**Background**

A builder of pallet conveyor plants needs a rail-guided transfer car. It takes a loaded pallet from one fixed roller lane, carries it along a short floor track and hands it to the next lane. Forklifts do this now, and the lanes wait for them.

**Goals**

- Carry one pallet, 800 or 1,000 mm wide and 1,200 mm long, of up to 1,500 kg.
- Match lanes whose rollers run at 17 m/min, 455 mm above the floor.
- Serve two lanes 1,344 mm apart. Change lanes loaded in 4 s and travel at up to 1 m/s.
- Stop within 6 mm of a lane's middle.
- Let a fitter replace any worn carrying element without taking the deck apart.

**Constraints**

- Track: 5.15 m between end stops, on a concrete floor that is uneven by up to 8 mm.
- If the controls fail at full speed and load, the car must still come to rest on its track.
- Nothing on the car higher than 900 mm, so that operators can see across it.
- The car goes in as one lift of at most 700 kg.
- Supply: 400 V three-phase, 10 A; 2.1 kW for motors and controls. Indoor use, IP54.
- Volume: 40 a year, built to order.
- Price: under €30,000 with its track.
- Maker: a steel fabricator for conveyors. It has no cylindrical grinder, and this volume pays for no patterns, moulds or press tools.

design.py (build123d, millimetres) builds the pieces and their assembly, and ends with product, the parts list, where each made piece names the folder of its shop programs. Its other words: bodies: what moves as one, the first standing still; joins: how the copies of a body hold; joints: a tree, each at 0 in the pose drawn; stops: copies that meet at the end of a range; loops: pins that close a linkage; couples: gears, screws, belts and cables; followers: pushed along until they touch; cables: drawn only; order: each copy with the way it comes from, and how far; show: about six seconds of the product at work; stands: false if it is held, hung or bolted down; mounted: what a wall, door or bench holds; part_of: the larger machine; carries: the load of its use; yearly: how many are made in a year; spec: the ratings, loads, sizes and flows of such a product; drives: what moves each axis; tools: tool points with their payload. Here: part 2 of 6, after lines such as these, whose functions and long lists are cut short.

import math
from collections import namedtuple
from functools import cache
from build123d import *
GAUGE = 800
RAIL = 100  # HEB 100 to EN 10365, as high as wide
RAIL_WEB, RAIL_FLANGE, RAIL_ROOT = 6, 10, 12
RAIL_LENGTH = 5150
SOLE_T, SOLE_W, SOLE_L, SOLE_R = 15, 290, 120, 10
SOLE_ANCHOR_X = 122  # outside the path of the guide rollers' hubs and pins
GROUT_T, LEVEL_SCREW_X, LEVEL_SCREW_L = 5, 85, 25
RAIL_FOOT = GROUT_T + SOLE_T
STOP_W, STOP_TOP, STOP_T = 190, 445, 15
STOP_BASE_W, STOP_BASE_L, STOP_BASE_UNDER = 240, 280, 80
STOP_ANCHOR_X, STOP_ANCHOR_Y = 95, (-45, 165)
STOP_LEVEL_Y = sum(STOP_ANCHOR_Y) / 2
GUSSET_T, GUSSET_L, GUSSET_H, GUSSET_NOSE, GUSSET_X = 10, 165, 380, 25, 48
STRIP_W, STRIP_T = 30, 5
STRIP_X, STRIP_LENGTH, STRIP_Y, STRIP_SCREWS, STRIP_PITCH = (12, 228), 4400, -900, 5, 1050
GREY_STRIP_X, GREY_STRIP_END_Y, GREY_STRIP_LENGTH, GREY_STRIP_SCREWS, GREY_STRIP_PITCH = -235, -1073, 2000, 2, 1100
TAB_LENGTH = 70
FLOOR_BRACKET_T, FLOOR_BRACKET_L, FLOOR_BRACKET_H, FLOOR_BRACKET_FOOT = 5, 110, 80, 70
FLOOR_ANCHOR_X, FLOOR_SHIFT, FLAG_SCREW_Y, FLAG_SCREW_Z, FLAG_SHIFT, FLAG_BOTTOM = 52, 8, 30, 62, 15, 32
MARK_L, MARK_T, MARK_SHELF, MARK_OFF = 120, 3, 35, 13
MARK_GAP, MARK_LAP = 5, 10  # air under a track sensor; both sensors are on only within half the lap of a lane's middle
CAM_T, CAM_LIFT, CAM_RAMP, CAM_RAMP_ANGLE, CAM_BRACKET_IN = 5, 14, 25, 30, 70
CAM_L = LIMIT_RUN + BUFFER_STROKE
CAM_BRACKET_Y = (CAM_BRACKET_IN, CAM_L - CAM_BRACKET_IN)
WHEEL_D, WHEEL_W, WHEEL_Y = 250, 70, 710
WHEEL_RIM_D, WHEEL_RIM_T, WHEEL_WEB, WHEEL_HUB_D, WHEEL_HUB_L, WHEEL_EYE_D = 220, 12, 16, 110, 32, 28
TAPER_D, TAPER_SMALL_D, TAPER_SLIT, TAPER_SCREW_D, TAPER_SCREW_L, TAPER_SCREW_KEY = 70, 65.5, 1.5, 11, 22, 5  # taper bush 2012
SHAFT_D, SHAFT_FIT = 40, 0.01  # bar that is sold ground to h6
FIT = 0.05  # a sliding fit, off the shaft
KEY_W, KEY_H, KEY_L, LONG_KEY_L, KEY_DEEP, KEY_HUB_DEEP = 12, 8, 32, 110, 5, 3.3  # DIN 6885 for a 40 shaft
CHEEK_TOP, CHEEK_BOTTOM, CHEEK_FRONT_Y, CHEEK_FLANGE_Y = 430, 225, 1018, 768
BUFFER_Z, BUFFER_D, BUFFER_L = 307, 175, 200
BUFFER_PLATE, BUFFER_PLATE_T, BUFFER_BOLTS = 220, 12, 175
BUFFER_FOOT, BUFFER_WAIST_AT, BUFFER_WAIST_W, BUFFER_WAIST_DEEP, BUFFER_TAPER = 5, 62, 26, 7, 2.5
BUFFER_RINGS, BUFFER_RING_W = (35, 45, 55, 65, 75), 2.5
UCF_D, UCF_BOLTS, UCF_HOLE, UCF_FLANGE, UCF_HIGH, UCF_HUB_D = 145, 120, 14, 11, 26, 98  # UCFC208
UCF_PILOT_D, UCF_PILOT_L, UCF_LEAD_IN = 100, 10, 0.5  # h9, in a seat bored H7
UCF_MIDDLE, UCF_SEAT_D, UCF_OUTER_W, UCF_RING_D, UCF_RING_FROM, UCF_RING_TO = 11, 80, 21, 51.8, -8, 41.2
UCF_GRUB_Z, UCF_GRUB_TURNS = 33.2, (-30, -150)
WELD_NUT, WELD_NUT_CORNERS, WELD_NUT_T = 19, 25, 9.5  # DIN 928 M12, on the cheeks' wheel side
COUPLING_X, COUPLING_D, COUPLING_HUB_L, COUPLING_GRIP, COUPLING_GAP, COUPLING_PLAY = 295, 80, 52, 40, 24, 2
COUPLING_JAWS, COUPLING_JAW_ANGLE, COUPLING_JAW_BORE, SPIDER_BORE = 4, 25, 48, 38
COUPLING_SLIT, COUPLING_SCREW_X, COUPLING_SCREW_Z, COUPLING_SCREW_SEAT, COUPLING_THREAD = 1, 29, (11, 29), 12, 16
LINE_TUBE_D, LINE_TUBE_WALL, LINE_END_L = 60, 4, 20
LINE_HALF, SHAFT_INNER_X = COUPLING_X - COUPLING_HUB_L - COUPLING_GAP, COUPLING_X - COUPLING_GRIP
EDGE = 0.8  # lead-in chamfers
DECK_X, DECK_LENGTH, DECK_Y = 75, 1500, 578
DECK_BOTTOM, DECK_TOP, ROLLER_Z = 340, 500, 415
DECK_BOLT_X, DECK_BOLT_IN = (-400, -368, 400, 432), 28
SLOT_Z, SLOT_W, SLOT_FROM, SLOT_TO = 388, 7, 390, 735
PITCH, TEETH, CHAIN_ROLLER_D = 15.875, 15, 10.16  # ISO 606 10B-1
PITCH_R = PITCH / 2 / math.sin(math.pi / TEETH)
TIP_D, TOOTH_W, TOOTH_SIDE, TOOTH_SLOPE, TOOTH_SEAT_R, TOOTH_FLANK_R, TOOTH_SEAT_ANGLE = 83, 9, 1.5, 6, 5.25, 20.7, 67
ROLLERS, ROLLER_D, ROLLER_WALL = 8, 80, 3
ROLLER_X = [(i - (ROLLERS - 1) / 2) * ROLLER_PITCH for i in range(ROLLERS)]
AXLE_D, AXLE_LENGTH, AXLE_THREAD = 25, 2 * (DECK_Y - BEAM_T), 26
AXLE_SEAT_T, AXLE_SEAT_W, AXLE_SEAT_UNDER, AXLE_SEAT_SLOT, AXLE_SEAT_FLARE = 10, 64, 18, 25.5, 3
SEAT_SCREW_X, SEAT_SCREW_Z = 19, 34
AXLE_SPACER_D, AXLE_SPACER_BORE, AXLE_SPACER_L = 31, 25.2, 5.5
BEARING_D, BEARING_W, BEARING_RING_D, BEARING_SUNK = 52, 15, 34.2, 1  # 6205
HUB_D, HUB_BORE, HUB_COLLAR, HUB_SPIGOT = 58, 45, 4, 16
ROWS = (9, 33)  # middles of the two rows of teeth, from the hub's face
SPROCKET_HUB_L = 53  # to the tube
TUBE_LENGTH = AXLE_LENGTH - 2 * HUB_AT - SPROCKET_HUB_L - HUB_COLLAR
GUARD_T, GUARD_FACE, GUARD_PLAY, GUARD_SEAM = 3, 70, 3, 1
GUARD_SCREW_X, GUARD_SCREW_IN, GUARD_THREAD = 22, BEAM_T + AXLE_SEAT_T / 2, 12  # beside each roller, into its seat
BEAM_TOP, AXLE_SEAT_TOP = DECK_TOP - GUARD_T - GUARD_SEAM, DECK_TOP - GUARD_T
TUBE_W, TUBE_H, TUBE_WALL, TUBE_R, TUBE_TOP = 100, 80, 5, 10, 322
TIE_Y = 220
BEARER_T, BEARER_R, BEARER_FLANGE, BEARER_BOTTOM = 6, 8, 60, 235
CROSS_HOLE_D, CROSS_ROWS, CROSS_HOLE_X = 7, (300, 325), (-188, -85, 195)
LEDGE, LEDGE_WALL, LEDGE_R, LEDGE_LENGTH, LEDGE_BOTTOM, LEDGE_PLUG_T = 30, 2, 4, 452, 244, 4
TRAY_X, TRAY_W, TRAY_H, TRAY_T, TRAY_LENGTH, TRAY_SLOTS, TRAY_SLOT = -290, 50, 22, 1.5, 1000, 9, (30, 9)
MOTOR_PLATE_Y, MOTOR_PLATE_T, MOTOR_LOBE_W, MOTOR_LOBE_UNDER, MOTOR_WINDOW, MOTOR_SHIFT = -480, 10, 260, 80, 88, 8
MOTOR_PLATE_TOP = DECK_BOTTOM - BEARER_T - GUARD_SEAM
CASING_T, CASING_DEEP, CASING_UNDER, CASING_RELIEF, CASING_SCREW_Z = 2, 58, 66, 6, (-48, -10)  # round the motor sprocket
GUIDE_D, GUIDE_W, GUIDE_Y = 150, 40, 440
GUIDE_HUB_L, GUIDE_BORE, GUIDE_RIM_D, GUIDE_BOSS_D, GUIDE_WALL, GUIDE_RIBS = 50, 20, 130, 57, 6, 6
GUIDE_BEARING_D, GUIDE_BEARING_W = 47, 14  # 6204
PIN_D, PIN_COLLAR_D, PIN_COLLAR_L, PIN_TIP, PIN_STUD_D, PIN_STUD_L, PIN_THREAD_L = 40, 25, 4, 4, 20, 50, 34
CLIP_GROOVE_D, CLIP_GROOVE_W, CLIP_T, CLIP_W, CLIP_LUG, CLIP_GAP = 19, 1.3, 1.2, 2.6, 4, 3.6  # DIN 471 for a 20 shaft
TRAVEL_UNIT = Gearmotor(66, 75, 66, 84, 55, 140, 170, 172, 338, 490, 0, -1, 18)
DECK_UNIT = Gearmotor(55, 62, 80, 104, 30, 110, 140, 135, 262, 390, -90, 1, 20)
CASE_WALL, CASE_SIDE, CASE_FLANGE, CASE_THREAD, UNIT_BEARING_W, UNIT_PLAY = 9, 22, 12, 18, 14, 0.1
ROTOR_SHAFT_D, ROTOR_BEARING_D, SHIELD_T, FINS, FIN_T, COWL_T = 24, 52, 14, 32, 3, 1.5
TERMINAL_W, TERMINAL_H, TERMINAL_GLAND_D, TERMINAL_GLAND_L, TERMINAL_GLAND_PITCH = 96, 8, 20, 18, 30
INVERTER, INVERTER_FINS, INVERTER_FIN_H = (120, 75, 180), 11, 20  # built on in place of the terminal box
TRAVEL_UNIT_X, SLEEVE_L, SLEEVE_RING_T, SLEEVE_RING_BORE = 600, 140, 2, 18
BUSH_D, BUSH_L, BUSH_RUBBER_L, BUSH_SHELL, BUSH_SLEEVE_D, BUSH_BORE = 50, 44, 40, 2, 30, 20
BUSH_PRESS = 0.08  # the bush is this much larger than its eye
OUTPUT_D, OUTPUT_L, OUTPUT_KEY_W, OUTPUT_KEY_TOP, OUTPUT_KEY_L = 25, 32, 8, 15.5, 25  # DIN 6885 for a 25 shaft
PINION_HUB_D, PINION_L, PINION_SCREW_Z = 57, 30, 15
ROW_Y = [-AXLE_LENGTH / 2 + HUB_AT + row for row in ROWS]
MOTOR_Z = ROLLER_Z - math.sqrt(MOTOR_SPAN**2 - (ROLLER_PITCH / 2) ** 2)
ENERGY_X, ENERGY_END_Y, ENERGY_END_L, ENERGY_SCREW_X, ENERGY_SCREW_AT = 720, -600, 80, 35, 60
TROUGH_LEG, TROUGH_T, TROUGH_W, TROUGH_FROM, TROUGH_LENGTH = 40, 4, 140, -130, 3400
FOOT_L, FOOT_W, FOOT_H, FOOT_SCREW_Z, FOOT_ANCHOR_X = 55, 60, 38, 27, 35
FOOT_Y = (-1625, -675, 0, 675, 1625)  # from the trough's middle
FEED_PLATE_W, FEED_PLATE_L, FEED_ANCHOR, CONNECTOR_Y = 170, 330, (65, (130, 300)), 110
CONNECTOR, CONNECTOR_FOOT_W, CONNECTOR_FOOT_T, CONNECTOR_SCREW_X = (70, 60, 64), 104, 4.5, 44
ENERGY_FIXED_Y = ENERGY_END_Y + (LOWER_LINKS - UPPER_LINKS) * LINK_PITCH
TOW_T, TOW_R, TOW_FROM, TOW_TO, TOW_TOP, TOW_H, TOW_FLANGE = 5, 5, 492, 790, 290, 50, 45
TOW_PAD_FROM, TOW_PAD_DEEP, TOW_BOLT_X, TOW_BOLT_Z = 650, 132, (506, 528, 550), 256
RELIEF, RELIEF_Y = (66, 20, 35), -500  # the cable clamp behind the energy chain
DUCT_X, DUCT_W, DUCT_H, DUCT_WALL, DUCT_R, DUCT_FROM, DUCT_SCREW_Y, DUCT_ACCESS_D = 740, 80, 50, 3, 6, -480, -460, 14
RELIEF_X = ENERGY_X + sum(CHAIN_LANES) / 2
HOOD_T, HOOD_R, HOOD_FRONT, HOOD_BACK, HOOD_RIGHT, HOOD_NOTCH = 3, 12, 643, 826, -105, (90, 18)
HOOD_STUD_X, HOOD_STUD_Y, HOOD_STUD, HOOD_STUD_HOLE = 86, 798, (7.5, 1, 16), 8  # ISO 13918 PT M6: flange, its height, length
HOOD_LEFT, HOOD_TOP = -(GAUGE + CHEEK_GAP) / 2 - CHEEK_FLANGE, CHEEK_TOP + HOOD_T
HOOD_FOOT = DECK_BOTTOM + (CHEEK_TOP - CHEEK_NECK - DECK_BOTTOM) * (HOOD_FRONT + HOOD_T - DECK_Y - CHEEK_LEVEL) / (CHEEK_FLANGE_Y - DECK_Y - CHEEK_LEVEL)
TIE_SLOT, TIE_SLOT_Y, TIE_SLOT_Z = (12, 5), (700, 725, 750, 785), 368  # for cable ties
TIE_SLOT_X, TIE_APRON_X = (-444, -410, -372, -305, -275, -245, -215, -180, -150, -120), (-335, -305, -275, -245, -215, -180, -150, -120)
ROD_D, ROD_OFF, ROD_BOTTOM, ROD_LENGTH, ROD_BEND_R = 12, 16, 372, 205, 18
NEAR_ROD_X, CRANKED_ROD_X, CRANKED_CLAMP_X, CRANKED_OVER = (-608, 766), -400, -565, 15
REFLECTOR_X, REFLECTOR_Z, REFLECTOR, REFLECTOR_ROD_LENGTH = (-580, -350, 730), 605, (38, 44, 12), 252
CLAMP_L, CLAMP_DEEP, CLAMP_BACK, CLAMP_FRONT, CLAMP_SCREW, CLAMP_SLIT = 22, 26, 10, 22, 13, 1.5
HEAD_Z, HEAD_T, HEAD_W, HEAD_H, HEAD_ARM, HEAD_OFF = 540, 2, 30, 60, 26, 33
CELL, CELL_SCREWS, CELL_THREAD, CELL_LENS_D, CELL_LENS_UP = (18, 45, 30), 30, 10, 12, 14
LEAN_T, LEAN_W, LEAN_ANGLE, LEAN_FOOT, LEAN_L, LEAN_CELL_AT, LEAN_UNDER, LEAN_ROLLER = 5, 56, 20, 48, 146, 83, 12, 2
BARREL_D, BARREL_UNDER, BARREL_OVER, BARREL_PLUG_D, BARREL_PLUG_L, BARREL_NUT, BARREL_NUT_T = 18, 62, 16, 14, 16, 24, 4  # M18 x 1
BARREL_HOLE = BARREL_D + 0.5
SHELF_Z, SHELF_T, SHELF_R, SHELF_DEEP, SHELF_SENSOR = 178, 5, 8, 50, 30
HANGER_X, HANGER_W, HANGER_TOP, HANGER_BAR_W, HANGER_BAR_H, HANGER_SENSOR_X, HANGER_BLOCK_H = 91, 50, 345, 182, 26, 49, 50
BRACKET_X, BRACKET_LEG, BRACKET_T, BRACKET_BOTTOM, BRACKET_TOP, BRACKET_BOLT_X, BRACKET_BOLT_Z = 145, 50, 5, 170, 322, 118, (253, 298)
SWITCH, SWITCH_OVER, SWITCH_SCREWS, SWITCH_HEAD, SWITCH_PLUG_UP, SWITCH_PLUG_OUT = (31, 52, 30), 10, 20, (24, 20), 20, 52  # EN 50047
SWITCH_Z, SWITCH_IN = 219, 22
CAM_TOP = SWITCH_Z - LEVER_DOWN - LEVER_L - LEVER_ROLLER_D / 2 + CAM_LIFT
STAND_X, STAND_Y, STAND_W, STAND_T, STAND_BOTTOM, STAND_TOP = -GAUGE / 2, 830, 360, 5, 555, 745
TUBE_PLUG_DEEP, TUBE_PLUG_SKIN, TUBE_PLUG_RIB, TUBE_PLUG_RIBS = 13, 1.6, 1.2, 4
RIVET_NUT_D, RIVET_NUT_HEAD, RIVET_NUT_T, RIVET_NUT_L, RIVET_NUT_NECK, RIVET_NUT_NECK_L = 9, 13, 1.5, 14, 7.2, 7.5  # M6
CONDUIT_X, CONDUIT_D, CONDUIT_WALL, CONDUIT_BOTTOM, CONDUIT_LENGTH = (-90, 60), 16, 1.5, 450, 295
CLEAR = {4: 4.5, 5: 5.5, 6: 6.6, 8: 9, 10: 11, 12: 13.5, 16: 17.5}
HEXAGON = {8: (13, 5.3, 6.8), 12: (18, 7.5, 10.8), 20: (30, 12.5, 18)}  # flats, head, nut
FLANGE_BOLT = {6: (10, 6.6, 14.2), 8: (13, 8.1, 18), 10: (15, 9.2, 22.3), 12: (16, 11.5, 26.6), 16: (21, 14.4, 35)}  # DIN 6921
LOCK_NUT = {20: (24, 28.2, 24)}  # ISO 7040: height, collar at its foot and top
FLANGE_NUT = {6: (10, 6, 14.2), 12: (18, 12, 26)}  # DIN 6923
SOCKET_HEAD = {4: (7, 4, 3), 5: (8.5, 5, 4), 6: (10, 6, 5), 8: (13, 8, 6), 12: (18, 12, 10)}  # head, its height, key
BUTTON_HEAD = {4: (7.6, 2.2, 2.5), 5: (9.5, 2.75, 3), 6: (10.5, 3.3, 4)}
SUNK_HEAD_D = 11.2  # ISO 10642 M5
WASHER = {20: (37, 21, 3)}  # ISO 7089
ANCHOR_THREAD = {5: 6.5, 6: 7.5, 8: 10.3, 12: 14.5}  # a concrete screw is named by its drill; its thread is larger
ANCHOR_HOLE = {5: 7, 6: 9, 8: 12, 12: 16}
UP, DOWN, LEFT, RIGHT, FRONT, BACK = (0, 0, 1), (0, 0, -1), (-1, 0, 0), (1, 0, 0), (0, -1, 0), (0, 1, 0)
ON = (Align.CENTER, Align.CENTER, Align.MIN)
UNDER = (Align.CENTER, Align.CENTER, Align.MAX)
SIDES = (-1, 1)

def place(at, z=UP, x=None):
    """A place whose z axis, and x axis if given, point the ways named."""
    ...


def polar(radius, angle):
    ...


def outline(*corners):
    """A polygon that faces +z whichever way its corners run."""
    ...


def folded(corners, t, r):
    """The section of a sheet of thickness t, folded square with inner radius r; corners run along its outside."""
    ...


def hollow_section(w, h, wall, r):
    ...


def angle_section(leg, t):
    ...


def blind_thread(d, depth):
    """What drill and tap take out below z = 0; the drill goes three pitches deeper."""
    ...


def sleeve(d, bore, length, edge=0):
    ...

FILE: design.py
@cache
def make_axle_seat():
    """Open at the top, so that a roller drops in and lifts out by itself; it also carries the chain guard"""
    half, top, slot, flare = AXLE_SEAT_W / 2, AXLE_SEAT_TOP - ROLLER_Z, AXLE_SEAT_SLOT / 2, AXLE_SEAT_FLARE
    with BuildPart() as seat:
        with BuildSketch() as plate:
            add(outline((-AXLE_SEAT_UNDER, -AXLE_SEAT_UNDER), (AXLE_SEAT_UNDER, -AXLE_SEAT_UNDER), (half, AXLE_SEAT_UNDER), (half, top), (-half, top),
                        (-half, AXLE_SEAT_UNDER)))
            fillet(plate.vertices(), flare)
            with Locations((0, slot - (AXLE_D - FIT) / 2)):  # the axle lies on the slot's floor
                SlotCenterPoint((0, top), (0, 0), AXLE_SEAT_SLOT, mode=Mode.SUBTRACT)
            add(outline((-slot, top - 2 * flare), (slot, top - 2 * flare), (slot + flare, top), (-slot - flare, top)), mode=Mode.SUBTRACT)
            with Locations(*[(s * SEAT_SCREW_X, SEAT_SCREW_Z) for s in SIDES]):
                Circle(6 / 2, mode=Mode.SUBTRACT)  # M6
        extrude(amount=AXLE_SEAT_T)
        with Locations(place((GUARD_SCREW_X, top, AXLE_SEAT_T / 2), BACK)):
            add(blind_thread(5, GUARD_THREAD), mode=Mode.SUBTRACT)
    return seat.part


@cache
def make_chain_guard():
    """The lid of a deck beam, with the same origin; its smooth face guides the pallet and meets the beam's wall round each roller."""
    top = DECK_TOP - ROLLER_Z
    with BuildPart() as guard:
        extrude(Plane.YZ * folded([(0, top), (GUARD_FACE, top), (GUARD_FACE, 0)], GUARD_T, GUARD_T), DECK_LENGTH / 2, both=True)
        with Locations(*[place((x, GUARD_FACE, 0), BACK) for x in ROLLER_X]):
            Hole(ROLLER_D / 2 + GUARD_PLAY, GUARD_T)
        with Locations(*[(x + GUARD_SCREW_X, GUARD_SCREW_IN, top) for x in ROLLER_X]):
            Hole(CLEAR[5] / 2, GUARD_T)
    return guard.part


@cache
def make_sprocket_casing():
    """Closes the motor sprocket in against the motor plate; from the sprocket's axis on its front"""
    w, top, bottom = MOTOR_LOBE_W / 2 + CASING_T, MOTOR_PLATE_TOP - MOTOR_Z, -CASING_UNDER
    reach, step = CASING_DEEP + 2 * MOTOR_PLATE_T, TUBE_TOP - TUBE_H - MOTOR_Z - MOTOR_PLATE_T / 2
    with BuildPart() as casing:
        sides = folded([(-w, reach), (-w, 0), (w, 0), (w, reach)], CASING_T, CASING_T)
        extrude(Plane.XY.offset(bottom + CASING_RELIEF) * sides, top - bottom - CASING_RELIEF, dir=UP)
        extrude(Plane.YZ * folded([(0, 0), (0, bottom), (CASING_DEEP, bottom)], CASING_T, CASING_T), w - CASING_RELIEF, both=True)
        with Locations((0, CASING_DEEP, step)):
            Box(2 * w, reach, 2 * top, align=(Align.CENTER, Align.MIN, Align.MIN), mode=Mode.SUBTRACT)
        with Locations(*[place((0, CASING_DEEP + MOTOR_PLATE_T / 2, z), RIGHT) for z in CASING_SCREW_Z]):
            Hole(CLEAR[5] / 2)
    return casing.part


# ================================================================ Bought: conveyor rollers, each delivered complete


@cache
def make_roller_tube():
    return sleeve(ROLLER_D, ROLLER_D - 2 * ROLLER_WALL, TUBE_LENGTH)


def tooth_gap():
    """Half a gap to ISO 606 about +x: the seat's floor, the seat's end, the flank's centre, and where the flank clears the tips."""
    x, y = polar(1, TOOTH_SEAT_ANGLE)
    end = Vector(PITCH_R - TOOTH_SEAT_R * x, TOOTH_SEAT_R * y)
    centre = end + Vector(-x, y) * TOOTH_FLANK_R
    reach = TIP_D / 2 + 0.5
    turn = math.atan2(centre.Y, centre.X) - math.acos((centre.length**2 + reach**2 - TOOTH_FLANK_R**2) / (2 * centre.length * reach))
    return Vector(PITCH_R - TOOTH_SEAT_R, 0), end, centre, Vector(*polar(reach, math.degrees(turn)))


def tooth_gaps():
    floor, end, _, tip = tooth_gap()
    end_2, tip_2 = (end.X, -end.Y), (tip.X, -tip.Y)
    with BuildSketch() as gap:
        with BuildLine():
            ThreePointArc(end, floor, end_2)
            RadiusArc(end_2, tip_2, TOOTH_FLANK_R)
            Polyline(tip_2, (TIP_D / 2 + 2, -tip.Y), (TIP_D / 2 + 2, tip.Y), tip)
            RadiusArc(tip, end, TOOTH_FLANK_R)
        make_face()
    with BuildSketch() as gaps, PolarLocations(0, TEETH):
        add(gap.sketch)
    return gaps.sketch


def tooth_row(z, hub_d):
    """Radius and height round one row of teeth, which narrow to their tips."""
    tip, half = TIP_D / 2, TOOTH_W / 2
    return [(hub_d / 2, z - half), (tip - TOOTH_SLOPE, z - half), (tip, z - half + TOOTH_SIDE), (tip, z + half - TOOTH_SIDE), (tip - TOOTH_SLOPE, z + half), (hub_d / 2, z + half)]


def hub_spigot(z):
    """The collar that ends at z, and the spigot that centres the tube."""
    r, spigot = ROLLER_D / 2, ROLLER_D / 2 - ROLLER_WALL
    return [(r - EDGE, z - HUB_COLLAR), (r, z - HUB_COLLAR + EDGE), (r, z), (spigot, z),
            (spigot, z + HUB_SPIGOT - EDGE), (spigot - EDGE, z + HUB_SPIGOT), (HUB_BORE / 2, z + HUB_SPIGOT)]


def hub_bore():
    """The seat of a 6205, whose shoulder bears on the outer ring only."""
    deep = BEARING_SUNK + BEARING_W
    return [(HUB_BORE / 2, deep), (BEARING_D / 2, deep), (BEARING_D / 2, EDGE), (BEARING_D / 2 + EDGE, 0)]


@cache
def make_sprocket_hub():
    """The driven end of a roller, with two rows of 15 teeth for 10B-1 chain"""
    with BuildPart() as hub:
        rows = [p for z in ROWS for p in tooth_row(z, HUB_D)]
        revolve(Plane.XZ * outline(*hub_bore(), (HUB_D / 2, 0), *rows, (HUB_D / 2, SPROCKET_HUB_L - HUB_COLLAR), *hub_spigot(SPROCKET_HUB_L)), Axis.Z)
        extrude(tooth_gaps(), ROWS[1] + TOOTH_W, dir=UP, mode=Mode.SUBTRACT)
    return hub.part


@cache
def make_idle_hub():
    with BuildPart() as hub:
        revolve(Plane.XZ * outline(*hub_bore(), *hub_spigot(HUB_COLLAR)), Axis.Z)
    return hub.part


@cache
def make_roller_axle():
    """Tapped M12 at both ends; it also ties the two deck beams."""
    with BuildPart() as axle:
        Cylinder((AXLE_D - FIT) / 2, AXLE_LENGTH, align=ON)
        chamfer(axle.edges().filter_by(GeomType.CIRCLE), EDGE)
        with Locations(place((0, 0, 0), DOWN), (0, 0, AXLE_LENGTH)):
            add(blind_thread(12, AXLE_THREAD), mode=Mode.SUBTRACT)
    return axle.part


@cache
def make_axle_spacer():
    return sleeve(AXLE_SPACER_D, AXLE_SPACER_BORE, AXLE_SPACER_L, EDGE / 2)


# ================================================================ Cable way and sensor brackets


@cache
def make_tow_arm():
    """From its top front edge at x = 0 of the car; the pad carries the energy chain's end and the duct."""
    y = BEARER_T - DECK_Y
    with BuildPart() as arm:
        extrude(Plane.YZ.offset(TOW_FROM) * folded([(0, -TOW_H), (0, 0), (TOW_PAD_DEEP, 0)], TOW_T, TOW_R), TOW_TO - TOW_FROM, dir=RIGHT)
        with BuildSketch():
            with Locations((TOW_PAD_FROM, TOW_FLANGE)):
                RectangleRounded(TOW_TO, TOW_PAD_DEEP, 2 * TOW_T, align=(Align.MAX, Align.MIN))
            with Locations(*[(ENERGY_X + s * ENERGY_SCREW_X, ENERGY_END_Y + ENERGY_SCREW_AT - y) for s in SIDES], (DUCT_X, DUCT_SCREW_Y - y)):
                Circle(CLEAR[6] / 2)
            with Locations((RELIEF_X, RELIEF_Y - y)):
                Circle(CLEAR[5] / 2)
        extrude(amount=-TOW_T, mode=Mode.SUBTRACT)
        with Locations(*[place((x, 0, TOW_BOLT_Z - TOW_TOP), FRONT) for x in TOW_BOLT_X]):
            Hole(CLEAR[6] / 2, TOW_T)
    return arm.part


@cache
def make_cable_duct():
    hung = DECK_Y - DECK_BOLT_IN - DUCT_FROM
    with BuildPart() as duct:
        extrude(hollow_section(DUCT_W, DUCT_H, DUCT_WALL, DUCT_R), DECK_Y - DUCT_FROM)
        with Locations(place((0, DUCT_H / 2, DUCT_SCREW_Y - DUCT_FROM), BACK)):
            Hole(CLEAR[6] / 2, DUCT_WALL + 1)  # bolted on the tow arm
        with Locations(place((0, DUCT_H / 2, hung), BACK)):
            Hole(DUCT_ACCESS_D / 2, DUCT_WALL + 1)  # lets screw and driver up to the far beam
            Hole(CLEAR[5] / 2, DUCT_H)
    return duct.part


@cache
def make_wire_tray():
    with BuildPart() as tray:
        section = folded([(-TRAY_W / 2, TRAY_H), (-TRAY_W / 2, 0), (TRAY_W / 2, 0), (TRAY_W / 2, TRAY_H)], TRAY_T, TRAY_T)
        extrude(Plane.XZ * section, TRAY_LENGTH / 2, both=True)
        with BuildSketch():
            with GridLocations(0, TRAY_LENGTH / (TRAY_SLOTS + 2), 1, TRAY_SLOTS):
                SlotOverall(*TRAY_SLOT, rotation=90)  # for cable ties
            with Locations((0, MOTOR_PLATE_Y - MOTOR_PLATE_T / 2), (0, TIE_Y)):
                Circle(CLEAR[5] / 2)
        extrude(amount=TRAY_T, mode=Mode.SUBTRACT)
    return tray.part


@cache
def make_wheel_cover():
    """Its top lies on the far left cheeks' flanges and its apron stands on their slopes; from the floor under the car's middle"""
    with BuildPart() as cover:
        section = folded([(HOOD_FRONT, HOOD_FOOT), (HOOD_FRONT, HOOD_TOP), (HOOD_BACK, HOOD_TOP)], HOOD_T, HOOD_R)
        extrude(Plane.YZ.offset(HOOD_LEFT) * section, HOOD_RIGHT - HOOD_LEFT, dir=RIGHT)
        with BuildSketch(Plane.XZ.offset(-HOOD_FRONT)):
            with Locations((-GAUGE / 2, HOOD_FOOT)):
                RectangleRounded(HOOD_NOTCH[0], 2 * HOOD_NOTCH[1], 2 * HOOD_T)  # clears the tread
            with Locations(*[(x, TIE_SLOT_Z) for x in TIE_APRON_X]):
                SlotOverall(*TIE_SLOT, rotation=90)
        extrude(amount=-HOOD_T, mode=Mode.SUBTRACT)
        with BuildSketch(Plane.XY.offset(CHEEK_TOP)):
            with Locations(*[(x, y) for x in TIE_SLOT_X for y in TIE_SLOT_Y]):
                SlotOverall(*TIE_SLOT, rotation=90)
            with Locations(*[(STAND_X + s * HOOD_STUD_X, HOOD_STUD_Y) for s in SIDES]):
                Circle(HOOD_STUD_HOLE / 2)
        extrude(amount=HOOD_T, mode=Mode.SUBTRACT)
    return cover.part


@cache
def make_sensor_rod():
    with BuildPart() as rod:
        Cylinder(ROD_D / 2, ROD_LENGTH, align=ON)
    return rod.part


@cache
def make_reflector_rod():
    with BuildPart() as rod:
        Cylinder(ROD_D / 2, REFLECTOR_ROD_LENGTH, align=ON)
    return rod.part


CRANK_Z = SLOT_Z + CLAMP_SCREW
CRANK_RUN, CRANK_RISE = CRANKED_ROD_X - CRANKED_CLAMP_X + CRANKED_OVER, ROD_BOTTOM + ROD_LENGTH - CRANK_Z


@cache
def make_cranked_rod():
    with BuildPart() as rod:
        with BuildLine() as path:
            FilletPolyline((0, 0, 0), (CRANK_RUN, 0, 0), (CRANK_RUN, 0, CRANK_RISE), radius=ROD_BEND_R)
        with BuildSketch(Plane.YZ):
            Circle(ROD_D / 2)
        sweep(path=path.line)
    return rod.part


@cache
def make_sensor_plate():
    with BuildPart() as plate:
        extrude(folded([(ROD_OFF, -HEAD_ARM), (ROD_OFF, ROD_OFF), (ROD_OFF + HEAD_W, ROD_OFF)], HEAD_T, HEAD_T), HEAD_H / 2, both=True)
        with Locations(place((ROD_OFF, -CLAMP_SCREW, 0), LEFT)):
            Hole(CLEAR[6] / 2, HEAD_T)
        with Locations(*[place((HEAD_OFF, ROD_OFF, s * CELL_SCREWS / 2), BACK) for s in SIDES]):
            Hole(CLEAR[4] / 2, HEAD_T)
    return plate.part


LEAN = Pos(0, LEAN_FOOT) * Rot(0, 0, -LEAN_ANGLE)


@cache
def make_leaning_plate():
    """Carries the load photocell; from the middle of the two seat screws that hold it."""
    half, knee = LEAN_W / 2, LEAN_W / 2 * math.tan(math.radians(LEAN_ANGLE / 2))
    tips = [tuple((LEAN * Pos(s * half, LEAN_L)).position)[:2] for s in (1, -1)]
    with BuildPart() as plate:
        with BuildSketch() as shape:
            add(outline((-half, -LEAN_UNDER), (half, -LEAN_UNDER), (half, LEAN_FOOT - knee), *tips, (-half, LEAN_FOOT + knee)))
            fillet(shape.vertices(), LEAN_T)
            with GridLocations(2 * SEAT_SCREW_X, 0, 2, 1):
                Circle(CLEAR[6] / 2, mode=Mode.SUBTRACT)
            with Locations(*[LEAN * Pos(0, LEAN_CELL_AT + s * CELL_SCREWS / 2) for s in SIDES]):
                Circle(CLEAR[4] / 2, mode=Mode.SUBTRACT)
        extrude(amount=LEAN_T)
    return plate.part


@cache
def make_sensor_hanger():
    with BuildPart() as hanger:
        extrude(Plane.YZ * folded([(0, HANGER_TOP - SHELF_Z), (0, 0), (-SHELF_DEEP, 0)], SHELF_T, SHELF_R), HANGER_BAR_W / 2, both=True)
        with BuildSketch(Plane.XZ):
            for s, side in zip(SIDES, (Align.MAX, Align.MIN)):
                with Locations((s * HANGER_W / 2, HANGER_BAR_H)):
                    RectangleRounded(HANGER_BAR_W, HANGER_TOP, SHELF_R, align=(side, Align.MIN))
            with Locations(*[(0, z - SHELF_Z) for z in CROSS_ROWS]):
                Circle(CLEAR[6] / 2)
        extrude(amount=SHELF_T, mode=Mode.SUBTRACT)
        with Locations(*[(s * HANGER_SENSOR_X, -SHELF_SENSOR, SHELF_T) for s in SIDES]):
            Hole(BARREL_HOLE / 2, SHELF_T)
    return hanger.part


@cache
def make_hanger_block():
    """Stands the hanger off over the ledge."""
    with BuildPart() as block:
        Box(HANGER_W, LEDGE, HANGER_BLOCK_H)
        with Locations(*[place((0, -LEDGE / 2, z - sum(CROSS_ROWS) / 2), FRONT) for z in CROSS_ROWS]):
            Hole(CLEAR[6] / 2)
    return block.part


@cache
def make_sensor_bracket():
    """An angle that hangs on the far bearer and carries the far limit switch."""
    with BuildPart() as bracket:
        extrude(angle_section(BRACKET_LEG, BRACKET_T), BRACKET_TOP - BRACKET_BOTTOM)
        with Locations(*[place((BRACKET_X - BRACKET_BOLT_X, 0, z - BRACKET_BOTTOM), FRONT) for z in BRACKET_BOLT_Z]):
            Hole(CLEAR[8] / 2, BRACKET_T)
        with Locations(*[place((0, BRACKET_LEG - SWITCH_IN + s * SWITCH_SCREWS / 2, SWITCH_Z - BRACKET_BOTTOM), LEFT) for s in SIDES]):
            Hole(4 / 2, BRACKET_T)  # M4
    return bracket.part


@cache
def make_conduit():
    return sleeve(CONDUIT_D, CONDUIT_D - 2 * CONDUIT_WALL, CONDUIT_LENGTH)


# ================================================================ Track


def sole_shape():
    with BuildSketch() as shape:
        RectangleRounded(SOLE_W, SOLE_L, SOLE_R)
        with GridLocations(2 * SOLE_ANCHOR_X, 0, 2, 1):
            Circle(ANCHOR_HOLE[12] / 2, mode=Mode.SUBTRACT)
        with GridLocations(2 * LEVEL_SCREW_X, 0, 2, 1):
            Circle(12 / 2, mode=Mode.SUBTRACT)  # M12 levelling screws
    return shape.sketch


def stop_base_shape():
    """From the foot of the stop's face; the rail's end lies on its front."""
    with BuildSketch() as shape:
        with Locations((0, -STOP_BASE_UNDER)):
            RectangleRounded(STOP_BASE_W, STOP_BASE_L, SOLE_R, align=(Align.CENTER, Align.MIN))
        with Locations(*[(s * STOP_ANCHOR_X, y) for s in SIDES for y in STOP_ANCHOR_Y]):
            Circle(ANCHOR_HOLE[12] / 2, mode=Mode.SUBTRACT)
        with Locations(*[(s * LEVEL_SCREW_X, STOP_LEVEL_Y) for s in SIDES]):
            Circle(12 / 2, mode=Mode.SUBTRACT)  # M12 levelling screws
    return shape.sketch


@cache
def make_sole_plate():
    with BuildPart() as plate:
        extrude(sole_shape(), SOLE_T)
    return plate.part


@cache
def make_sole_grout():
    with BuildPart() as bed:
        extrude(sole_shape(), -GROUT_T)
    return bed.part


@cache
def make_stop_base():
    with BuildPart() as base:
        extrude(stop_base_shape(), SOLE_T)
    return base.part


@cache
def make_stop_grout():
    with BuildPart() as bed:
        extrude(stop_base_shape(), -GROUT_T)
    return bed.part


@cache
def make_stop_plate():
    with BuildPart() as plate:
        with BuildSketch() as shape:
            Rectangle(STOP_W, STOP_TOP - RAIL_FOOT, align=(Align.CENTER, Align.MIN))
            fillet(shape.vertices().group_by(Axis.Y)[-1], STOP_T / 3)
        extrude(amount=STOP_T)
    return plate.part


@cache
def make_stop_gusset():
    snipe = GUSSET_T
    with BuildPart() as gusset:
        extrude(outline((snipe, 0), (GUSSET_L, 0), (GUSSET_L, GUSSET_NOSE), (GUSSET_NOSE, GUSSET_H), (0, GUSSET_H), (0, snipe)), GUSSET_T)
    return gusset.part


def floor_strip(length, screws, pitch):
    with BuildPart() as strip:
        Box(STRIP_W, length, STRIP_T, align=ON)
        with Locations((0, 0, STRIP_T)), GridLocations(0, pitch, 1, screws):
            CounterSinkHole(ANCHOR_HOLE[5] / 2, SUNK_HEAD_D / 2, counter_sink_angle=90)
    return strip.part


@cache
def make_yellow_strip():
    return floor_strip(STRIP_LENGTH, STRIP_SCREWS, STRIP_PITCH)


@cache
def make_grey_strip():
    return floor_strip(GREY_STRIP_LENGTH, GREY_STRIP_SCREWS, GREY_STRIP_PITCH)


@cache
def make_strip_end():
    return floor_strip(TAB_LENGTH, 1, TAB_LENGTH)


@cache
def make_floor_bracket():
    """Carries a mark or a cam on its back; slots in its foot set it along the track"""
    t = FLOOR_BRACKET_T
    with BuildPart() as bracket:
        extrude(Plane.XZ * folded([(FLOOR_BRACKET_FOOT, 0), (0, 0), (0, FLOOR_BRACKET_H)], t, t), FLOOR_BRACKET_L / 2, both=True)
        with BuildSketch(), Locations(*[(FLOOR_ANCHOR_X, s * FLAG_SCREW_Y) for s in SIDES]):
            SlotCenterToCenter(2 * FLOOR_SHIFT, ANCHOR_HOLE[6], rotation=90)
        extrude(amount=t, mode=Mode.SUBTRACT)
        with Locations(*[place((0, s * FLAG_SCREW_Y, FLAG_SCREW_Z), LEFT) for s in SIDES]):
            Hole(6 / 2, t)  # M6
    return bracket.part


def height_slots(*brackets):
    """The upright slots of a mark or a cam, for floor brackets at these places along it."""
    with BuildSketch() as slots, Locations(*[(y + s * FLAG_SCREW_Y, FLAG_SCREW_Z) for y in brackets for s in SIDES]):
        SlotCenterToCenter(2 * FLAG_SHIFT, CLEAR[6], rotation=90)
    return slots.sketch


@cache
def make_floor_mark():
    """A steel flag whose shelf passes under a track sensor; from the floor"""
    top = SHELF_Z - BARREL_UNDER - MARK_GAP
    with BuildPart() as mark:
        extrude(Plane.XZ * folded([(0, FLAG_BOTTOM), (0, top), (MARK_SHELF, top)], MARK_T, MARK_T), MARK_L / 2, both=True)
        extrude(Plane.YZ * height_slots(0), MARK_T, mode=Mode.SUBTRACT)
    return mark.part


CAM_RAMP_L = CAM_RAMP / math.tan(math.radians(CAM_RAMP_ANGLE))


@cache
def make_limit_cam():
    """From the floor under the top of its ramp, where the switch trips; it holds the lever over to the end of the buffers' stroke"""
    with BuildPart() as cam:
        with BuildSketch(Plane.YZ):
            add(outline((-CAM_RAMP_L, FLAG_BOTTOM), (CAM_L, FLAG_BOTTOM), (CAM_L, CAM_TOP), (0, CAM_TOP), (-CAM_RAMP_L, CAM_TOP - CAM_RAMP)))
            add(height_slots(*CAM_BRACKET_Y), mode=Mode.SUBTRACT)
        extrude(amount=CAM_T / 2, both=True)
    return cam.part


@cache
def make_trough_angle():
    with BuildPart() as angle:
        extrude(angle_section(TROUGH_LEG, TROUGH_T), TROUGH_LENGTH / 2, both=True)
        with Locations(*[place((0, FOOT_SCREW_Z, y), LEFT) for y in FOOT_Y]):
            Hole(6 / 2, TROUGH_T)  # M6 for the feet
    return angle.part

@cache
def make_trough_foot():
    """An angle that is screwed to the trough's wall; from the foot of that wall."""
    with BuildPart() as foot:
        extrude(Plane.XZ * folded([(FOOT_L, 0), (0, 0), (0, FOOT_H)], TROUGH_T, TROUGH_T), FOOT_W / 2, both=True)
        fillet(foot.edges().filter_by(Axis.Z).group_by(Axis.X)[-1], TROUGH_T)
        with Locations((FOOT_ANCHOR_X, 0, TROUGH_T)):
            Hole(ANCHOR_HOLE[8] / 2, TROUGH_T)
        with Locations(place((0, 0, FOOT_SCREW_Z), LEFT)):
            Hole(CLEAR[6] / 2, TROUGH_T)
    return foot.part


@cache
def make_feed_plate():
    """Carries the energy chain's fixed end and the supply connector; from the end of the trough"""
    with BuildPart() as plate:
        with BuildSketch():
            RectangleRounded(FEED_PLATE_W, FEED_PLATE_L, TROUGH_T, align=(Align.CENTER, Align.MIN))
            with Locations(*[(s * FEED_ANCHOR[0], y) for s in SIDES for y in FEED_ANCHOR[1]]):
                Circle(ANCHOR_HOLE[8] / 2, mode=Mode.SUBTRACT)
            with Locations(*[(s * ENERGY_SCREW_X, ENERGY_FIXED_Y + ENERGY_SCREW_AT - TROUGH_FROM) for s in SIDES]):
                Circle(ANCHOR_HOLE[6] / 2, mode=Mode.SUBTRACT)  # the chain's anchors pass into the floor
            with Locations(*[(s * CONNECTOR_SCREW_X, CONNECTOR_Y - TROUGH_FROM) for s in SIDES]):
                Circle(4 / 2, mode=Mode.SUBTRACT)  # M4
        extrude(amount=TROUGH_T)
    return plate.part


# ================================================================ Bought: fasteners


def hexagon(flats, high):
    with BuildPart() as prism:
        Cylinder(flats / math.sqrt(3) + 0.01, high, align=ON)
        chamfer(prism.edges().filter_by(GeomType.CIRCLE), 0.062 * flats, 0.077 * flats)
        with BuildSketch():
            RegularPolygon(flats / 2, 6, major_radius=False)
        extrude(amount=high, mode=Mode.INTERSECT)
    return prism.part


def shank(d, length):
    with BuildPart() as pin:
        Cylinder(d / 2, length, align=UNDER)
        chamfer(pin.edges().group_by(Axis.Z)[0], min(0.6, 0.12 * d))
    return pin.part


def socket(key, top, deep):
    with BuildPart() as recess:
        with BuildSketch(Plane.XY.offset(top)):
            RegularPolygon(key / 2, 6, major_radius=False)
        extrude(amount=-deep)
    return recess.part


def flanged_hexagon(flats, high, flange_d):
    rim = 0.07 * flange_d
    with BuildPart() as head:
        add(hexagon(flats, high))
        revolve(Plane.XZ * outline((0, 0), (flange_d / 2, 0), (flange_d / 2, rim), (flats / 2 - 0.1, rim + 0.22 * (flange_d - flats)), (0, rim)), Axis.Z)
    return head.part


@cache
def make_hex_bolt(d, length):
    with BuildPart() as bolt:
        add(hexagon(*HEXAGON[d][:2]))
        add(shank(d, length))
    return bolt.part


@cache
def make_flange_bolt(d, length):
    with BuildPart() as bolt:
        add(flanged_hexagon(*FLANGE_BOLT[d]))
        add(shank(d, length))
    return bolt.part


@cache
def make_cap_screw(d, length):
    head_d, high, key = SOCKET_HEAD[d]
    with BuildPart() as screw:
        Cylinder(head_d / 2, high, align=ON)
        chamfer(screw.edges().group_by(Axis.Z)[-1], 0.09 * d)
        add(shank(d, length))
        add(socket(key, high, 0.55 * high), mode=Mode.SUBTRACT)
    return screw.part


@cache
def make_button_screw(d, length):
    head_d, high, key = BUTTON_HEAD[d]
    with BuildPart() as screw:
        with BuildSketch(Plane.XZ):
            with BuildLine():
                Polyline((0.6 * key, high), (0, high), (0, 0), (head_d / 2, 0), (head_d / 2, 0.15 * high))
                RadiusArc((head_d / 2, 0.15 * high), (0.6 * key, high), -0.5 * head_d)
            make_face()
        revolve(axis=Axis.Z)
        add(shank(d, length))
        add(socket(key, high, 0.6 * high), mode=Mode.SUBTRACT)
    return screw.part


@cache
def make_anchor(size, length):
    """A concrete screw with a flanged hexagon head, at its thread's diameter."""
    with BuildPart() as screw:
        add(flanged_hexagon(*FLANGE_BOLT[size]))
        add(shank(ANCHOR_THREAD[size], length))
    return screw.part


@cache
def make_sunk_anchor(size, length):
    d = ANCHOR_THREAD[size]
    with BuildPart() as screw:
        Cone(d / 2, SUNK_HEAD_D / 2, (SUNK_HEAD_D - d) / 2, align=UNDER)
        add(shank(d, length))
        add(socket(0.6 * size, 0, 0.44 * size), mode=Mode.SUBTRACT)
    return screw.part


@cache
def make_set_screw(d, length):
    with BuildPart() as screw:
        add(shank(d, length))
        add(socket(d / 2, 0, 0.39 * length), mode=Mode.SUBTRACT)
    return screw.part


@cache
def make_nut(d, flats=None, high=None):
    with BuildPart() as nut:
        add(hexagon(flats or HEXAGON[d][0], high or HEXAGON[d][2]))
        Hole(d / 2)
    return nut.part


@cache
def make_lock_nut(d):
    high, foot, top = LOCK_NUT[d]
    with BuildPart() as nut:
        add(make_nut(d))
        with Locations((0, 0, HEXAGON[d][2])):
            Cone(foot / 2, top / 2, high - HEXAGON[d][2], align=ON)
        Hole(d / 2)
    return nut.part


@cache
def make_rivet_nut():
    """The collar that folds out behind the wall when it is set is left out"""
    with BuildPart() as nut:
        Cylinder(RIVET_NUT_HEAD / 2, RIVET_NUT_T, align=ON)
        add(shank(RIVET_NUT_D, RIVET_NUT_L))
        Hole(6 / 2)
        Hole(RIVET_NUT_NECK / 2, RIVET_NUT_NECK_L)
    return nut.part


@cache
def make_flange_nut(d):
    """The locking teeth under the flange are left out"""
    with BuildPart() as nut:
        add(flanged_hexagon(*FLANGE_NUT[d]))
        Hole(d / 2)
    return nut.part


@cache
def make_weld_nut():
    with BuildPart() as nut:
        with BuildSketch():
            Rectangle(WELD_NUT, WELD_NUT)
            Rectangle(WELD_NUT_CORNERS, WELD_NUT_CORNERS, rotation=45, mode=Mode.INTERSECT)
        extrude(amount=WELD_NUT_T)
        Hole(12 / 2)  # M12
    return nut.part


@cache
def make_weld_stud(flange_d, flange_t, length):
    """M6, standing on its flange."""
    with BuildPart() as stud:
        Cylinder(flange_d / 2, flange_t, align=ON)
        with Locations(place((0, 0, 0), DOWN)):
            add(shank(6, length))
    return stud.part


@cache
def make_washer(d):
    return sleeve(*WASHER[d])


@cache
def make_tube_plug(w, h, wall, r, head):
    """Its ribs are drawn as the tube squeezes them."""
    with BuildPart() as plug:
        with BuildSketch():
            RectangleRounded(w, h, r)
        extrude(amount=head)
        fillet(plug.edges().group_by(Axis.Z)[-1], 0.4 * head)
        with BuildSketch():
            add(hollow_section(w - 2 * (wall + TUBE_PLUG_RIB), h - 2 * (wall + TUBE_PLUG_RIB), TUBE_PLUG_SKIN, r - wall))
        extrude(amount=-TUBE_PLUG_DEEP)
        with BuildSketch(*[Plane.XY.offset(-TUBE_PLUG_DEEP * (k + 1) / (TUBE_PLUG_RIBS + 1)) for k in range(TUBE_PLUG_RIBS)]):
            add(hollow_section(w - 2 * wall, h - 2 * wall, TUBE_PLUG_SKIN, r - wall))
        extrude(amount=-TUBE_PLUG_RIB)
    return plug.part


@cache
def make_key(length):
    with BuildPart() as key:
        with BuildSketch(Plane.ZX.offset(SHAFT_D / 2 - KEY_DEEP)):
            SlotOverall(length, KEY_W)
        extrude(amount=KEY_H)
    return key.part


@cache
def make_circlip():
    inner = CLIP_GROOVE_D / 2
    with BuildPart() as clip:
        with BuildSketch():
            with Locations((0, 0.2 * CLIP_W)):
                Circle(inner + 0.8 * CLIP_W)
            Rectangle(CLIP_GAP + 2 * CLIP_LUG, inner + CLIP_LUG, align=(Align.CENTER, Align.MAX))
            Circle(inner + CLIP_LUG, mode=Mode.INTERSECT)
            Circle(inner, mode=Mode.SUBTRACT)
            Rectangle(CLIP_GAP, 2 * inner, align=(Align.CENTER, Align.MAX), mode=Mode.SUBTRACT)
            with Locations((0, -inner - CLIP_LUG / 4)), GridLocations(CLIP_GAP + CLIP_LUG, 0, 2, 1):
                Circle(CLIP_LUG / 4, mode=Mode.SUBTRACT)  # for the pliers
        extrude(amount=CLIP_T)
    return clip.part


# ================================================================ Bought: rail, wheels, bearings, buffers


@cache
def make_rail():
    with BuildPart() as rail:
        with BuildSketch(Plane.XZ):
            Rectangle(RAIL, RAIL)
            with GridLocations(RAIL + RAIL_WEB, 0, 2, 1):
                RectangleRounded(RAIL, RAIL - 2 * RAIL_FLANGE, RAIL_ROOT, mode=Mode.SUBTRACT)
        extrude(amount=RAIL_LENGTH / 2, both=True)
    return rail.part


def keyed_bore(length):
    with BuildPart() as bore:
        Cylinder(SHAFT_D / 2, length)
        Box(KEY_W, SHAFT_D / 2 + KEY_HUB_DEEP, length, align=(Align.CENTER, Align.MIN, Align.CENTER))
    return bore.part


def tread(d, rim_d, wide):
    with BuildPart() as tyre:
        Cylinder(d / 2, wide)
        fillet(tyre.edges().filter_by(GeomType.CIRCLE), 3)
        Hole(rim_d / 2)
    return tyre.part


def taper():
    """The cone of a taper bush, wide toward +z."""
    return Cone(TAPER_SMALL_D / 2, TAPER_D / 2, WHEEL_HUB_L, mode=Mode.PRIVATE)


def taper_screws():
    """Half of each screw's hole lies in the bush and half in the hub."""
    return [Pos(s * (TAPER_D + TAPER_SMALL_D) / 4, 0, WHEEL_HUB_L / 2) for s in SIDES]


@cache
def make_wheel_centre():
    with BuildPart() as wheel:
        Cylinder(WHEEL_RIM_D / 2, WHEEL_W)
        Hole(WHEEL_RIM_D / 2 - WHEEL_RIM_T)
        Cylinder(WHEEL_RIM_D / 2 - 1, WHEEL_WEB)
        Cylinder(WHEEL_HUB_D / 2, WHEEL_HUB_L)
        with PolarLocations((WHEEL_HUB_D + WHEEL_RIM_D) / 4 - WHEEL_RIM_T / 2, 4):
            Hole(WHEEL_EYE_D / 2)
        add(taper(), mode=Mode.SUBTRACT)
        with Locations(*taper_screws()):
            Cylinder(TAPER_SCREW_D / 2, TAPER_SCREW_L, align=UNDER, mode=Mode.SUBTRACT)
    return wheel.part


@cache
def make_taper_bush():
    """Its two screws draw it into the hub, so that the slit closes on the shaft; they are drawn as one with it"""
    with BuildPart() as bush:
        add(taper())
        Cylinder((SHAFT_D - SHAFT_FIT) / 2, WHEEL_HUB_L, mode=Mode.SUBTRACT)
        Box(KEY_W, SHAFT_D / 2 + KEY_HUB_DEEP, WHEEL_HUB_L, align=(Align.CENTER, Align.MIN, Align.CENTER), mode=Mode.SUBTRACT)
        Box(TAPER_SLIT, TAPER_D, WHEEL_HUB_L, align=(Align.CENTER, Align.MAX, Align.CENTER), mode=Mode.SUBTRACT)
        with Locations(*taper_screws()):
            Cylinder(TAPER_SCREW_D / 2, TAPER_SCREW_L, align=UNDER)
            add(socket(TAPER_SCREW_KEY, 0, TAPER_SCREW_KEY), mode=Mode.SUBTRACT)
    return bush.part


@cache
def make_wheel_tread():
    return tread(WHEEL_D, WHEEL_RIM_D, WHEEL_W)


def coupling_jaws(turn=0):
    """The jaws of one half of a coupling, seen along its axis."""
    wedge = outline((0, 0), *[polar(COUPLING_D, s * COUPLING_JAW_ANGLE / 2) for s in SIDES])
    with BuildSketch() as jaws:
        with PolarLocations(0, COUPLING_JAWS, turn):
            add(wedge)
        Circle(COUPLING_JAW_BORE / 2, mode=Mode.SUBTRACT)
        Circle(COUPLING_D / 2, mode=Mode.INTERSECT)
    return jaws.sketch


COUPLING_SCREWS = [place((s * COUPLING_SCREW_X, 0, z), BACK) for s in SIDES for z in COUPLING_SCREW_Z]


@cache
def make_coupling_hub():
    """From the face where the shaft enters; its +y half is cut away for the cap, so that the line shaft goes in from below."""
    with BuildPart() as hub:
        add(sleeve(COUPLING_D, SHAFT_D - SHAFT_FIT, COUPLING_HUB_L))
        Box(COUPLING_D, COUPLING_D, COUPLING_GRIP + COUPLING_PLAY, align=(Align.CENTER, Align.MIN, Align.MIN), mode=Mode.SUBTRACT)
        extrude(Plane.XY.offset(COUPLING_HUB_L) * coupling_jaws(), COUPLING_GAP - COUPLING_PLAY)
        with Locations(*COUPLING_SCREWS):
            Hole(8 / 2, COUPLING_THREAD)
    return hub.part


@cache
def make_coupling_cap():
    """Four screws draw it onto the shaft, over the key."""
    with BuildPart() as cap:
        add(sleeve(COUPLING_D, SHAFT_D - SHAFT_FIT, COUPLING_GRIP))
        with Locations((0, COUPLING_SLIT, 0)):
            Box(COUPLING_D, COUPLING_D, COUPLING_GRIP, align=(Align.CENTER, Align.MAX, Align.MIN), mode=Mode.SUBTRACT)
        Box(KEY_W, SHAFT_D / 2 + KEY_HUB_DEEP, COUPLING_GRIP, align=(Align.CENTER, Align.MIN, Align.MIN), mode=Mode.SUBTRACT)
        with Locations(*COUPLING_SCREWS), Locations((0, 0, COUPLING_D / 2)):
            CounterBoreHole(CLEAR[8] / 2, SOCKET_HEAD[8][0] / 2 + 1, COUPLING_D / 2 - COUPLING_SCREW_SEAT)
    return cap.part


@cache
def make_coupling_spider():
    """The polyurethane star between the jaws; same origin as the hub."""
    with BuildPart() as spider:
        with BuildSketch(Plane.XY.offset(COUPLING_HUB_L + COUPLING_PLAY)):
            Circle(COUPLING_D / 2 - EDGE)
            Circle(SPIDER_BORE / 2, mode=Mode.SUBTRACT)
            for turn in (0, 180 / COUPLING_JAWS):
                add(coupling_jaws(turn), mode=Mode.SUBTRACT)
        extrude(amount=COUPLING_GAP - 2 * COUPLING_PLAY)
    return spider.part


@cache
def make_line_shaft():
    with BuildPart() as shaft:
        add(sleeve(LINE_TUBE_D, LINE_TUBE_D - 2 * LINE_TUBE_WALL, LINE_HALF - LINE_END_L))
        with Locations((0, 0, LINE_HALF - LINE_END_L)):
            add(sleeve(COUPLING_D, SPIDER_BORE, LINE_END_L))
        extrude(Plane.XY.offset(LINE_HALF) * coupling_jaws(180 / COUPLING_JAWS), COUPLING_GAP - COUPLING_PLAY)
        mirror(about=Plane.XY)
    return shaft.part


@cache
def make_guide_centre():
    inside = GUIDE_RIM_D / 2 - GUIDE_WALL
    with BuildPart() as wheel:
        Cylinder(GUIDE_RIM_D / 2, GUIDE_W)
        Hole(inside)
        Cylinder(inside + 1, GUIDE_WALL)
        with PolarLocations((inside + GUIDE_BOSS_D / 2) / 2, GUIDE_RIBS):
            Box(inside - GUIDE_BOSS_D / 2 + 2, 0.8 * GUIDE_WALL, 0.7 * GUIDE_W)
        Cylinder(GUIDE_BOSS_D / 2, GUIDE_HUB_L - 1)
        Hole(GUIDE_BEARING_D / 2 - 2)
        with Locations(*[(0, 0, s * (GUIDE_HUB_L - GUIDE_BEARING_W - 0.5) / 2) for s in SIDES]):
            Cylinder(GUIDE_BEARING_D / 2, GUIDE_BEARING_W + 0.5, mode=Mode.SUBTRACT)
    return wheel.part


@cache
def make_guide_tread():
    return tread(GUIDE_D, GUIDE_RIM_D, GUIDE_W)


@cache
def make_guide_bearings():
    with BuildPart() as bearings:
        Cylinder(PIN_COLLAR_D / 2, GUIDE_HUB_L)  # inner rings and the spacer between them
        with Locations(*[(0, 0, s * (GUIDE_HUB_L - GUIDE_BEARING_W - 1) / 2) for s in SIDES]):
            Cylinder(GUIDE_BEARING_D / 2, GUIDE_BEARING_W - 0.6)
        Hole(GUIDE_BORE / 2)
        chamfer(bearings.edges().filter_by(GeomType.CIRCLE).group_by(SortBy.RADIUS)[0], 0.6)
    return bearings.part


@cache
def make_flange_unit_housing():
    with BuildPart() as housing:
        Cylinder((UCF_PILOT_D - FIT) / 2, UCF_PILOT_L, align=UNDER)
        chamfer(housing.edges().group_by(Axis.Z)[0], EDGE)
        Cylinder(UCF_D / 2, UCF_FLANGE, align=ON)
        with Locations((0, 0, UCF_FLANGE)):
            Cone(UCF_HUB_D / 2, 0.46 * UCF_HUB_D, UCF_HIGH - UCF_FLANGE, align=ON)
        with Locations(place((0, 0, (UCF_FLANGE + UCF_HIGH) / 2), FRONT)):
            Cylinder(3.5, UCF_HUB_D / 2 + 4, align=ON)  # grease nipple
            Cylinder(2.2, UCF_HUB_D / 2 + 8, align=ON)
        with Locations((0, 0, UCF_MIDDLE)):
            Sphere(UCF_SEAT_D / 2 + 0.05, mode=Mode.SUBTRACT)
        Cylinder(UCF_SEAT_D / 2, UCF_PILOT_L, align=UNDER, mode=Mode.SUBTRACT)
        with PolarLocations(UCF_BOLTS / 2, 4, 45):
            Hole(UCF_HOLE / 2)
    return housing.part


@cache
def make_flange_unit_outer_ring():
    with BuildPart() as ring, Locations((0, 0, UCF_MIDDLE)):
        Sphere(UCF_SEAT_D / 2)
        Cylinder(UCF_SEAT_D, UCF_OUTER_W, mode=Mode.INTERSECT)
        Cylinder(UCF_RING_D / 2 + 0.05, UCF_OUTER_W, mode=Mode.SUBTRACT)
    return ring.part


def grub_place(turn, radius):
    return place((*polar(radius, turn), UCF_GRUB_Z), (*polar(1, turn), 0))


@cache
def make_flange_unit_inner_ring():
    with BuildPart() as ring:
        with Locations((0, 0, UCF_RING_FROM)):
            add(sleeve(UCF_RING_D, SHAFT_D, UCF_RING_TO - UCF_RING_FROM, 0.6))
        with Locations(*[grub_place(turn, UCF_RING_D / 2) for turn in UCF_GRUB_TURNS]):
            Hole(8 / 2, UCF_RING_D / 4)
    return ring.part


@cache
def make_bearing_inner_ring():
    return sleeve(BEARING_RING_D, AXLE_D, BEARING_W)


@cache
def make_bearing_outer_ring():
    with BuildPart() as ring:
        add(sleeve(BEARING_D, BEARING_RING_D + 0.1, BEARING_W))
        chamfer(ring.edges().filter_by(GeomType.CIRCLE).group_by(SortBy.RADIUS)[-1], 0.6)
        with Locations((0, 0, 0), (0, 0, BEARING_W)):
            Cylinder(HUB_BORE / 2, 0.6, mode=Mode.SUBTRACT)  # the lip seals lie a little deep
    return ring.part


@cache
def make_buffer_plate():
    with BuildPart() as plate:
        with BuildSketch():
            RectangleRounded(BUFFER_PLATE, BUFFER_PLATE, (BUFFER_PLATE - BUFFER_BOLTS) / 2)
            with GridLocations(BUFFER_BOLTS, BUFFER_BOLTS, 2, 2):
                Circle(CLEAR[12] / 2, mode=Mode.SUBTRACT)
        extrude(amount=BUFFER_PLATE_T)
    return plate.part


@cache
def make_buffer_body():
    r, foot, waist = BUFFER_D / 2, BUFFER_FOOT, BUFFER_WAIST_AT
    with BuildPart() as body:
        with BuildSketch(Plane.XZ) as half:
            add(outline((0, 0), (r + foot, 0), (r, foot), (r, waist), (r - BUFFER_WAIST_DEEP, waist + BUFFER_WAIST_DEEP),
                        (r - BUFFER_TAPER / 2, waist + BUFFER_WAIST_W), (r - BUFFER_TAPER, BUFFER_L), (0, BUFFER_L)))
            fillet([v for v in half.vertices() if v.X > 1 and v.Y > 1], foot - 1)
            with Locations(*[(ring, BUFFER_L) for ring in BUFFER_RINGS]):
                Circle(BUFFER_RING_W / 2, mode=Mode.SUBTRACT)
        revolve(axis=Axis.Z)
    return body.part


@cache
def make_rubber_bush():
    return sleeve(BUSH_D - 2 * BUSH_SHELL, BUSH_SLEEVE_D, BUSH_RUBBER_L)


@cache
def make_bush_shell():
    return sleeve(BUSH_D + BUSH_PRESS, BUSH_D - 2 * BUSH_SHELL, BUSH_RUBBER_L, EDGE / 2)


@cache
def make_bush_sleeve():
    return sleeve(BUSH_SLEEVE_D, BUSH_BORE, BUSH_L, EDGE / 2)


# ================================================================ Bought: gearmotors and chains


def along_x(x):
    return place((x, 0, 0), RIGHT, BACK)


def between(low, high):
    """The middle and the length of a stretch along z."""
    return (0, 0, (low + high) / 2), high - low


def rotor_bearing_levels(u):
    return u.fins_from - UNIT_BEARING_W, u.fins_to


@cache
def make_gear_case(u):
    inside = u.half - CASE_SIDE
    with BuildPart() as case:
        with BuildSketch(Plane.YZ):
            Circle(u.radius)
            Rectangle(2 * (u.radius - CASE_FLANGE), u.neck - CASE_FLANGE, align=(Align.CENTER, Align.MIN))
        extrude(amount=u.half - CASE_WALL, both=True)
        fillet(case.faces().filter_by(Axis.X).edges(), CASE_WALL / 3)
        with Locations(along_x((u.half - u.face) / 2)):
            Cylinder(u.radius - 4, u.half + u.face)
        if u.face > u.half:  # an output flange
            with BuildSketch(Plane.YZ.offset(-u.face)):
                RectangleRounded(u.bolts + 2 * CASE_THREAD, u.bolts + 2 * CASE_THREAD, CASE_THREAD)
            extrude(amount=CASE_THREAD)
        with Locations((0, 0, u.neck)):
            Cylinder(0.39 * u.d, CASE_FLANGE, align=UNDER)
        Cylinder(ROTOR_SHAFT_D / 2 + 0.5, u.neck, align=ON, mode=Mode.SUBTRACT)
        with Locations(along_x(0)):
            Cylinder(u.radius - CASE_WALL, 2 * inside, mode=Mode.SUBTRACT)  # the oil room
            Cylinder(u.sleeve / 2 + CASE_FLANGE, 2 * (inside + UNIT_BEARING_W), mode=Mode.SUBTRACT)
            Cylinder(u.sleeve / 2 + UNIT_PLAY, 2 * u.face, mode=Mode.SUBTRACT)  # the lip seals
        with Locations(place((-u.face, 0, 0), LEFT, BACK)), GridLocations(u.bolts, u.bolts, 2, 2):
            Hole(10 / 2, CASE_THREAD)
    return case.part


def output_wheel(u):
    """The collar between the bearings and the bevel wheel, whose teeth and first stage are the unit's own."""
    with BuildPart() as wheel:
        with Locations(along_x(0)):
            Cylinder(u.sleeve / 2 + 3, 2 * (u.half - CASE_SIDE - UNIT_PLAY))
        with Locations(along_x(ROTOR_SHAFT_D / 2 + 1)):
            Cylinder(u.radius - CASE_FLANGE, CASE_FLANGE, align=ON)
    return wheel.part


@cache
def make_hollow_shaft():
    """The end bolt clamps its retaining ring against the drive shaft's end; the ring is drawn as one with it"""
    u = TRAVEL_UNIT
    with BuildPart() as shaft:
        add(output_wheel(u))
        with Locations(along_x(0)):
            Cylinder(u.sleeve / 2, SLEEVE_L)
            Cylinder(SLEEVE_RING_BORE / 2, SLEEVE_L, mode=Mode.SUBTRACT)
        with Locations(along_x(-SLEEVE_RING_T)):
            add(keyed_bore(SLEEVE_L), mode=Mode.SUBTRACT)
    return shaft.part


OUTPUT_SHOULDER = MOTOR_PLATE_Y + DECK_UNIT.face - ROW_Y[1] - PINION_L + TOOTH_W / 2


@cache
def make_output_shaft():
    u = DECK_UNIT
    with BuildPart() as shaft:
        add(output_wheel(u))
        with Locations(along_x(u.half - 1)):
            Cylinder(u.sleeve / 2, u.half - 1 + OUTPUT_SHOULDER, align=UNDER)
        with Locations(along_x(-OUTPUT_SHOULDER)):
            add(shank(OUTPUT_D, OUTPUT_L))
        with BuildSketch(), Locations((-OUTPUT_SHOULDER - OUTPUT_L / 2, 0)):
            SlotOverall(OUTPUT_KEY_L, OUTPUT_KEY_W)
        extrude(amount=OUTPUT_KEY_TOP)  # its key
    return shaft.part


def inverter_seat(u):
    """The middle of the pad that carries a motor's inverter; y points away from the motor."""
    return Rot(0, 0, u.box_turn) * Pos(0, u.d / 2 + TERMINAL_H, (u.fins_from + u.fins_to) / 2)


def inverter_glands(u):
    """Where the feed and the bus cable enter the inverter."""
    side = u.gland_side
    return [inverter_seat(u) * place((side * INVERTER[0] / 2, TERMINAL_GLAND_D, s * TERMINAL_GLAND_PITCH / 2), (side, 0, 0)) for s in SIDES]


def encoder_socket(u):
    return inverter_seat(u) * Pos(0, INVERTER[1] - TERMINAL_GLAND_D, INVERTER[2] / 2)
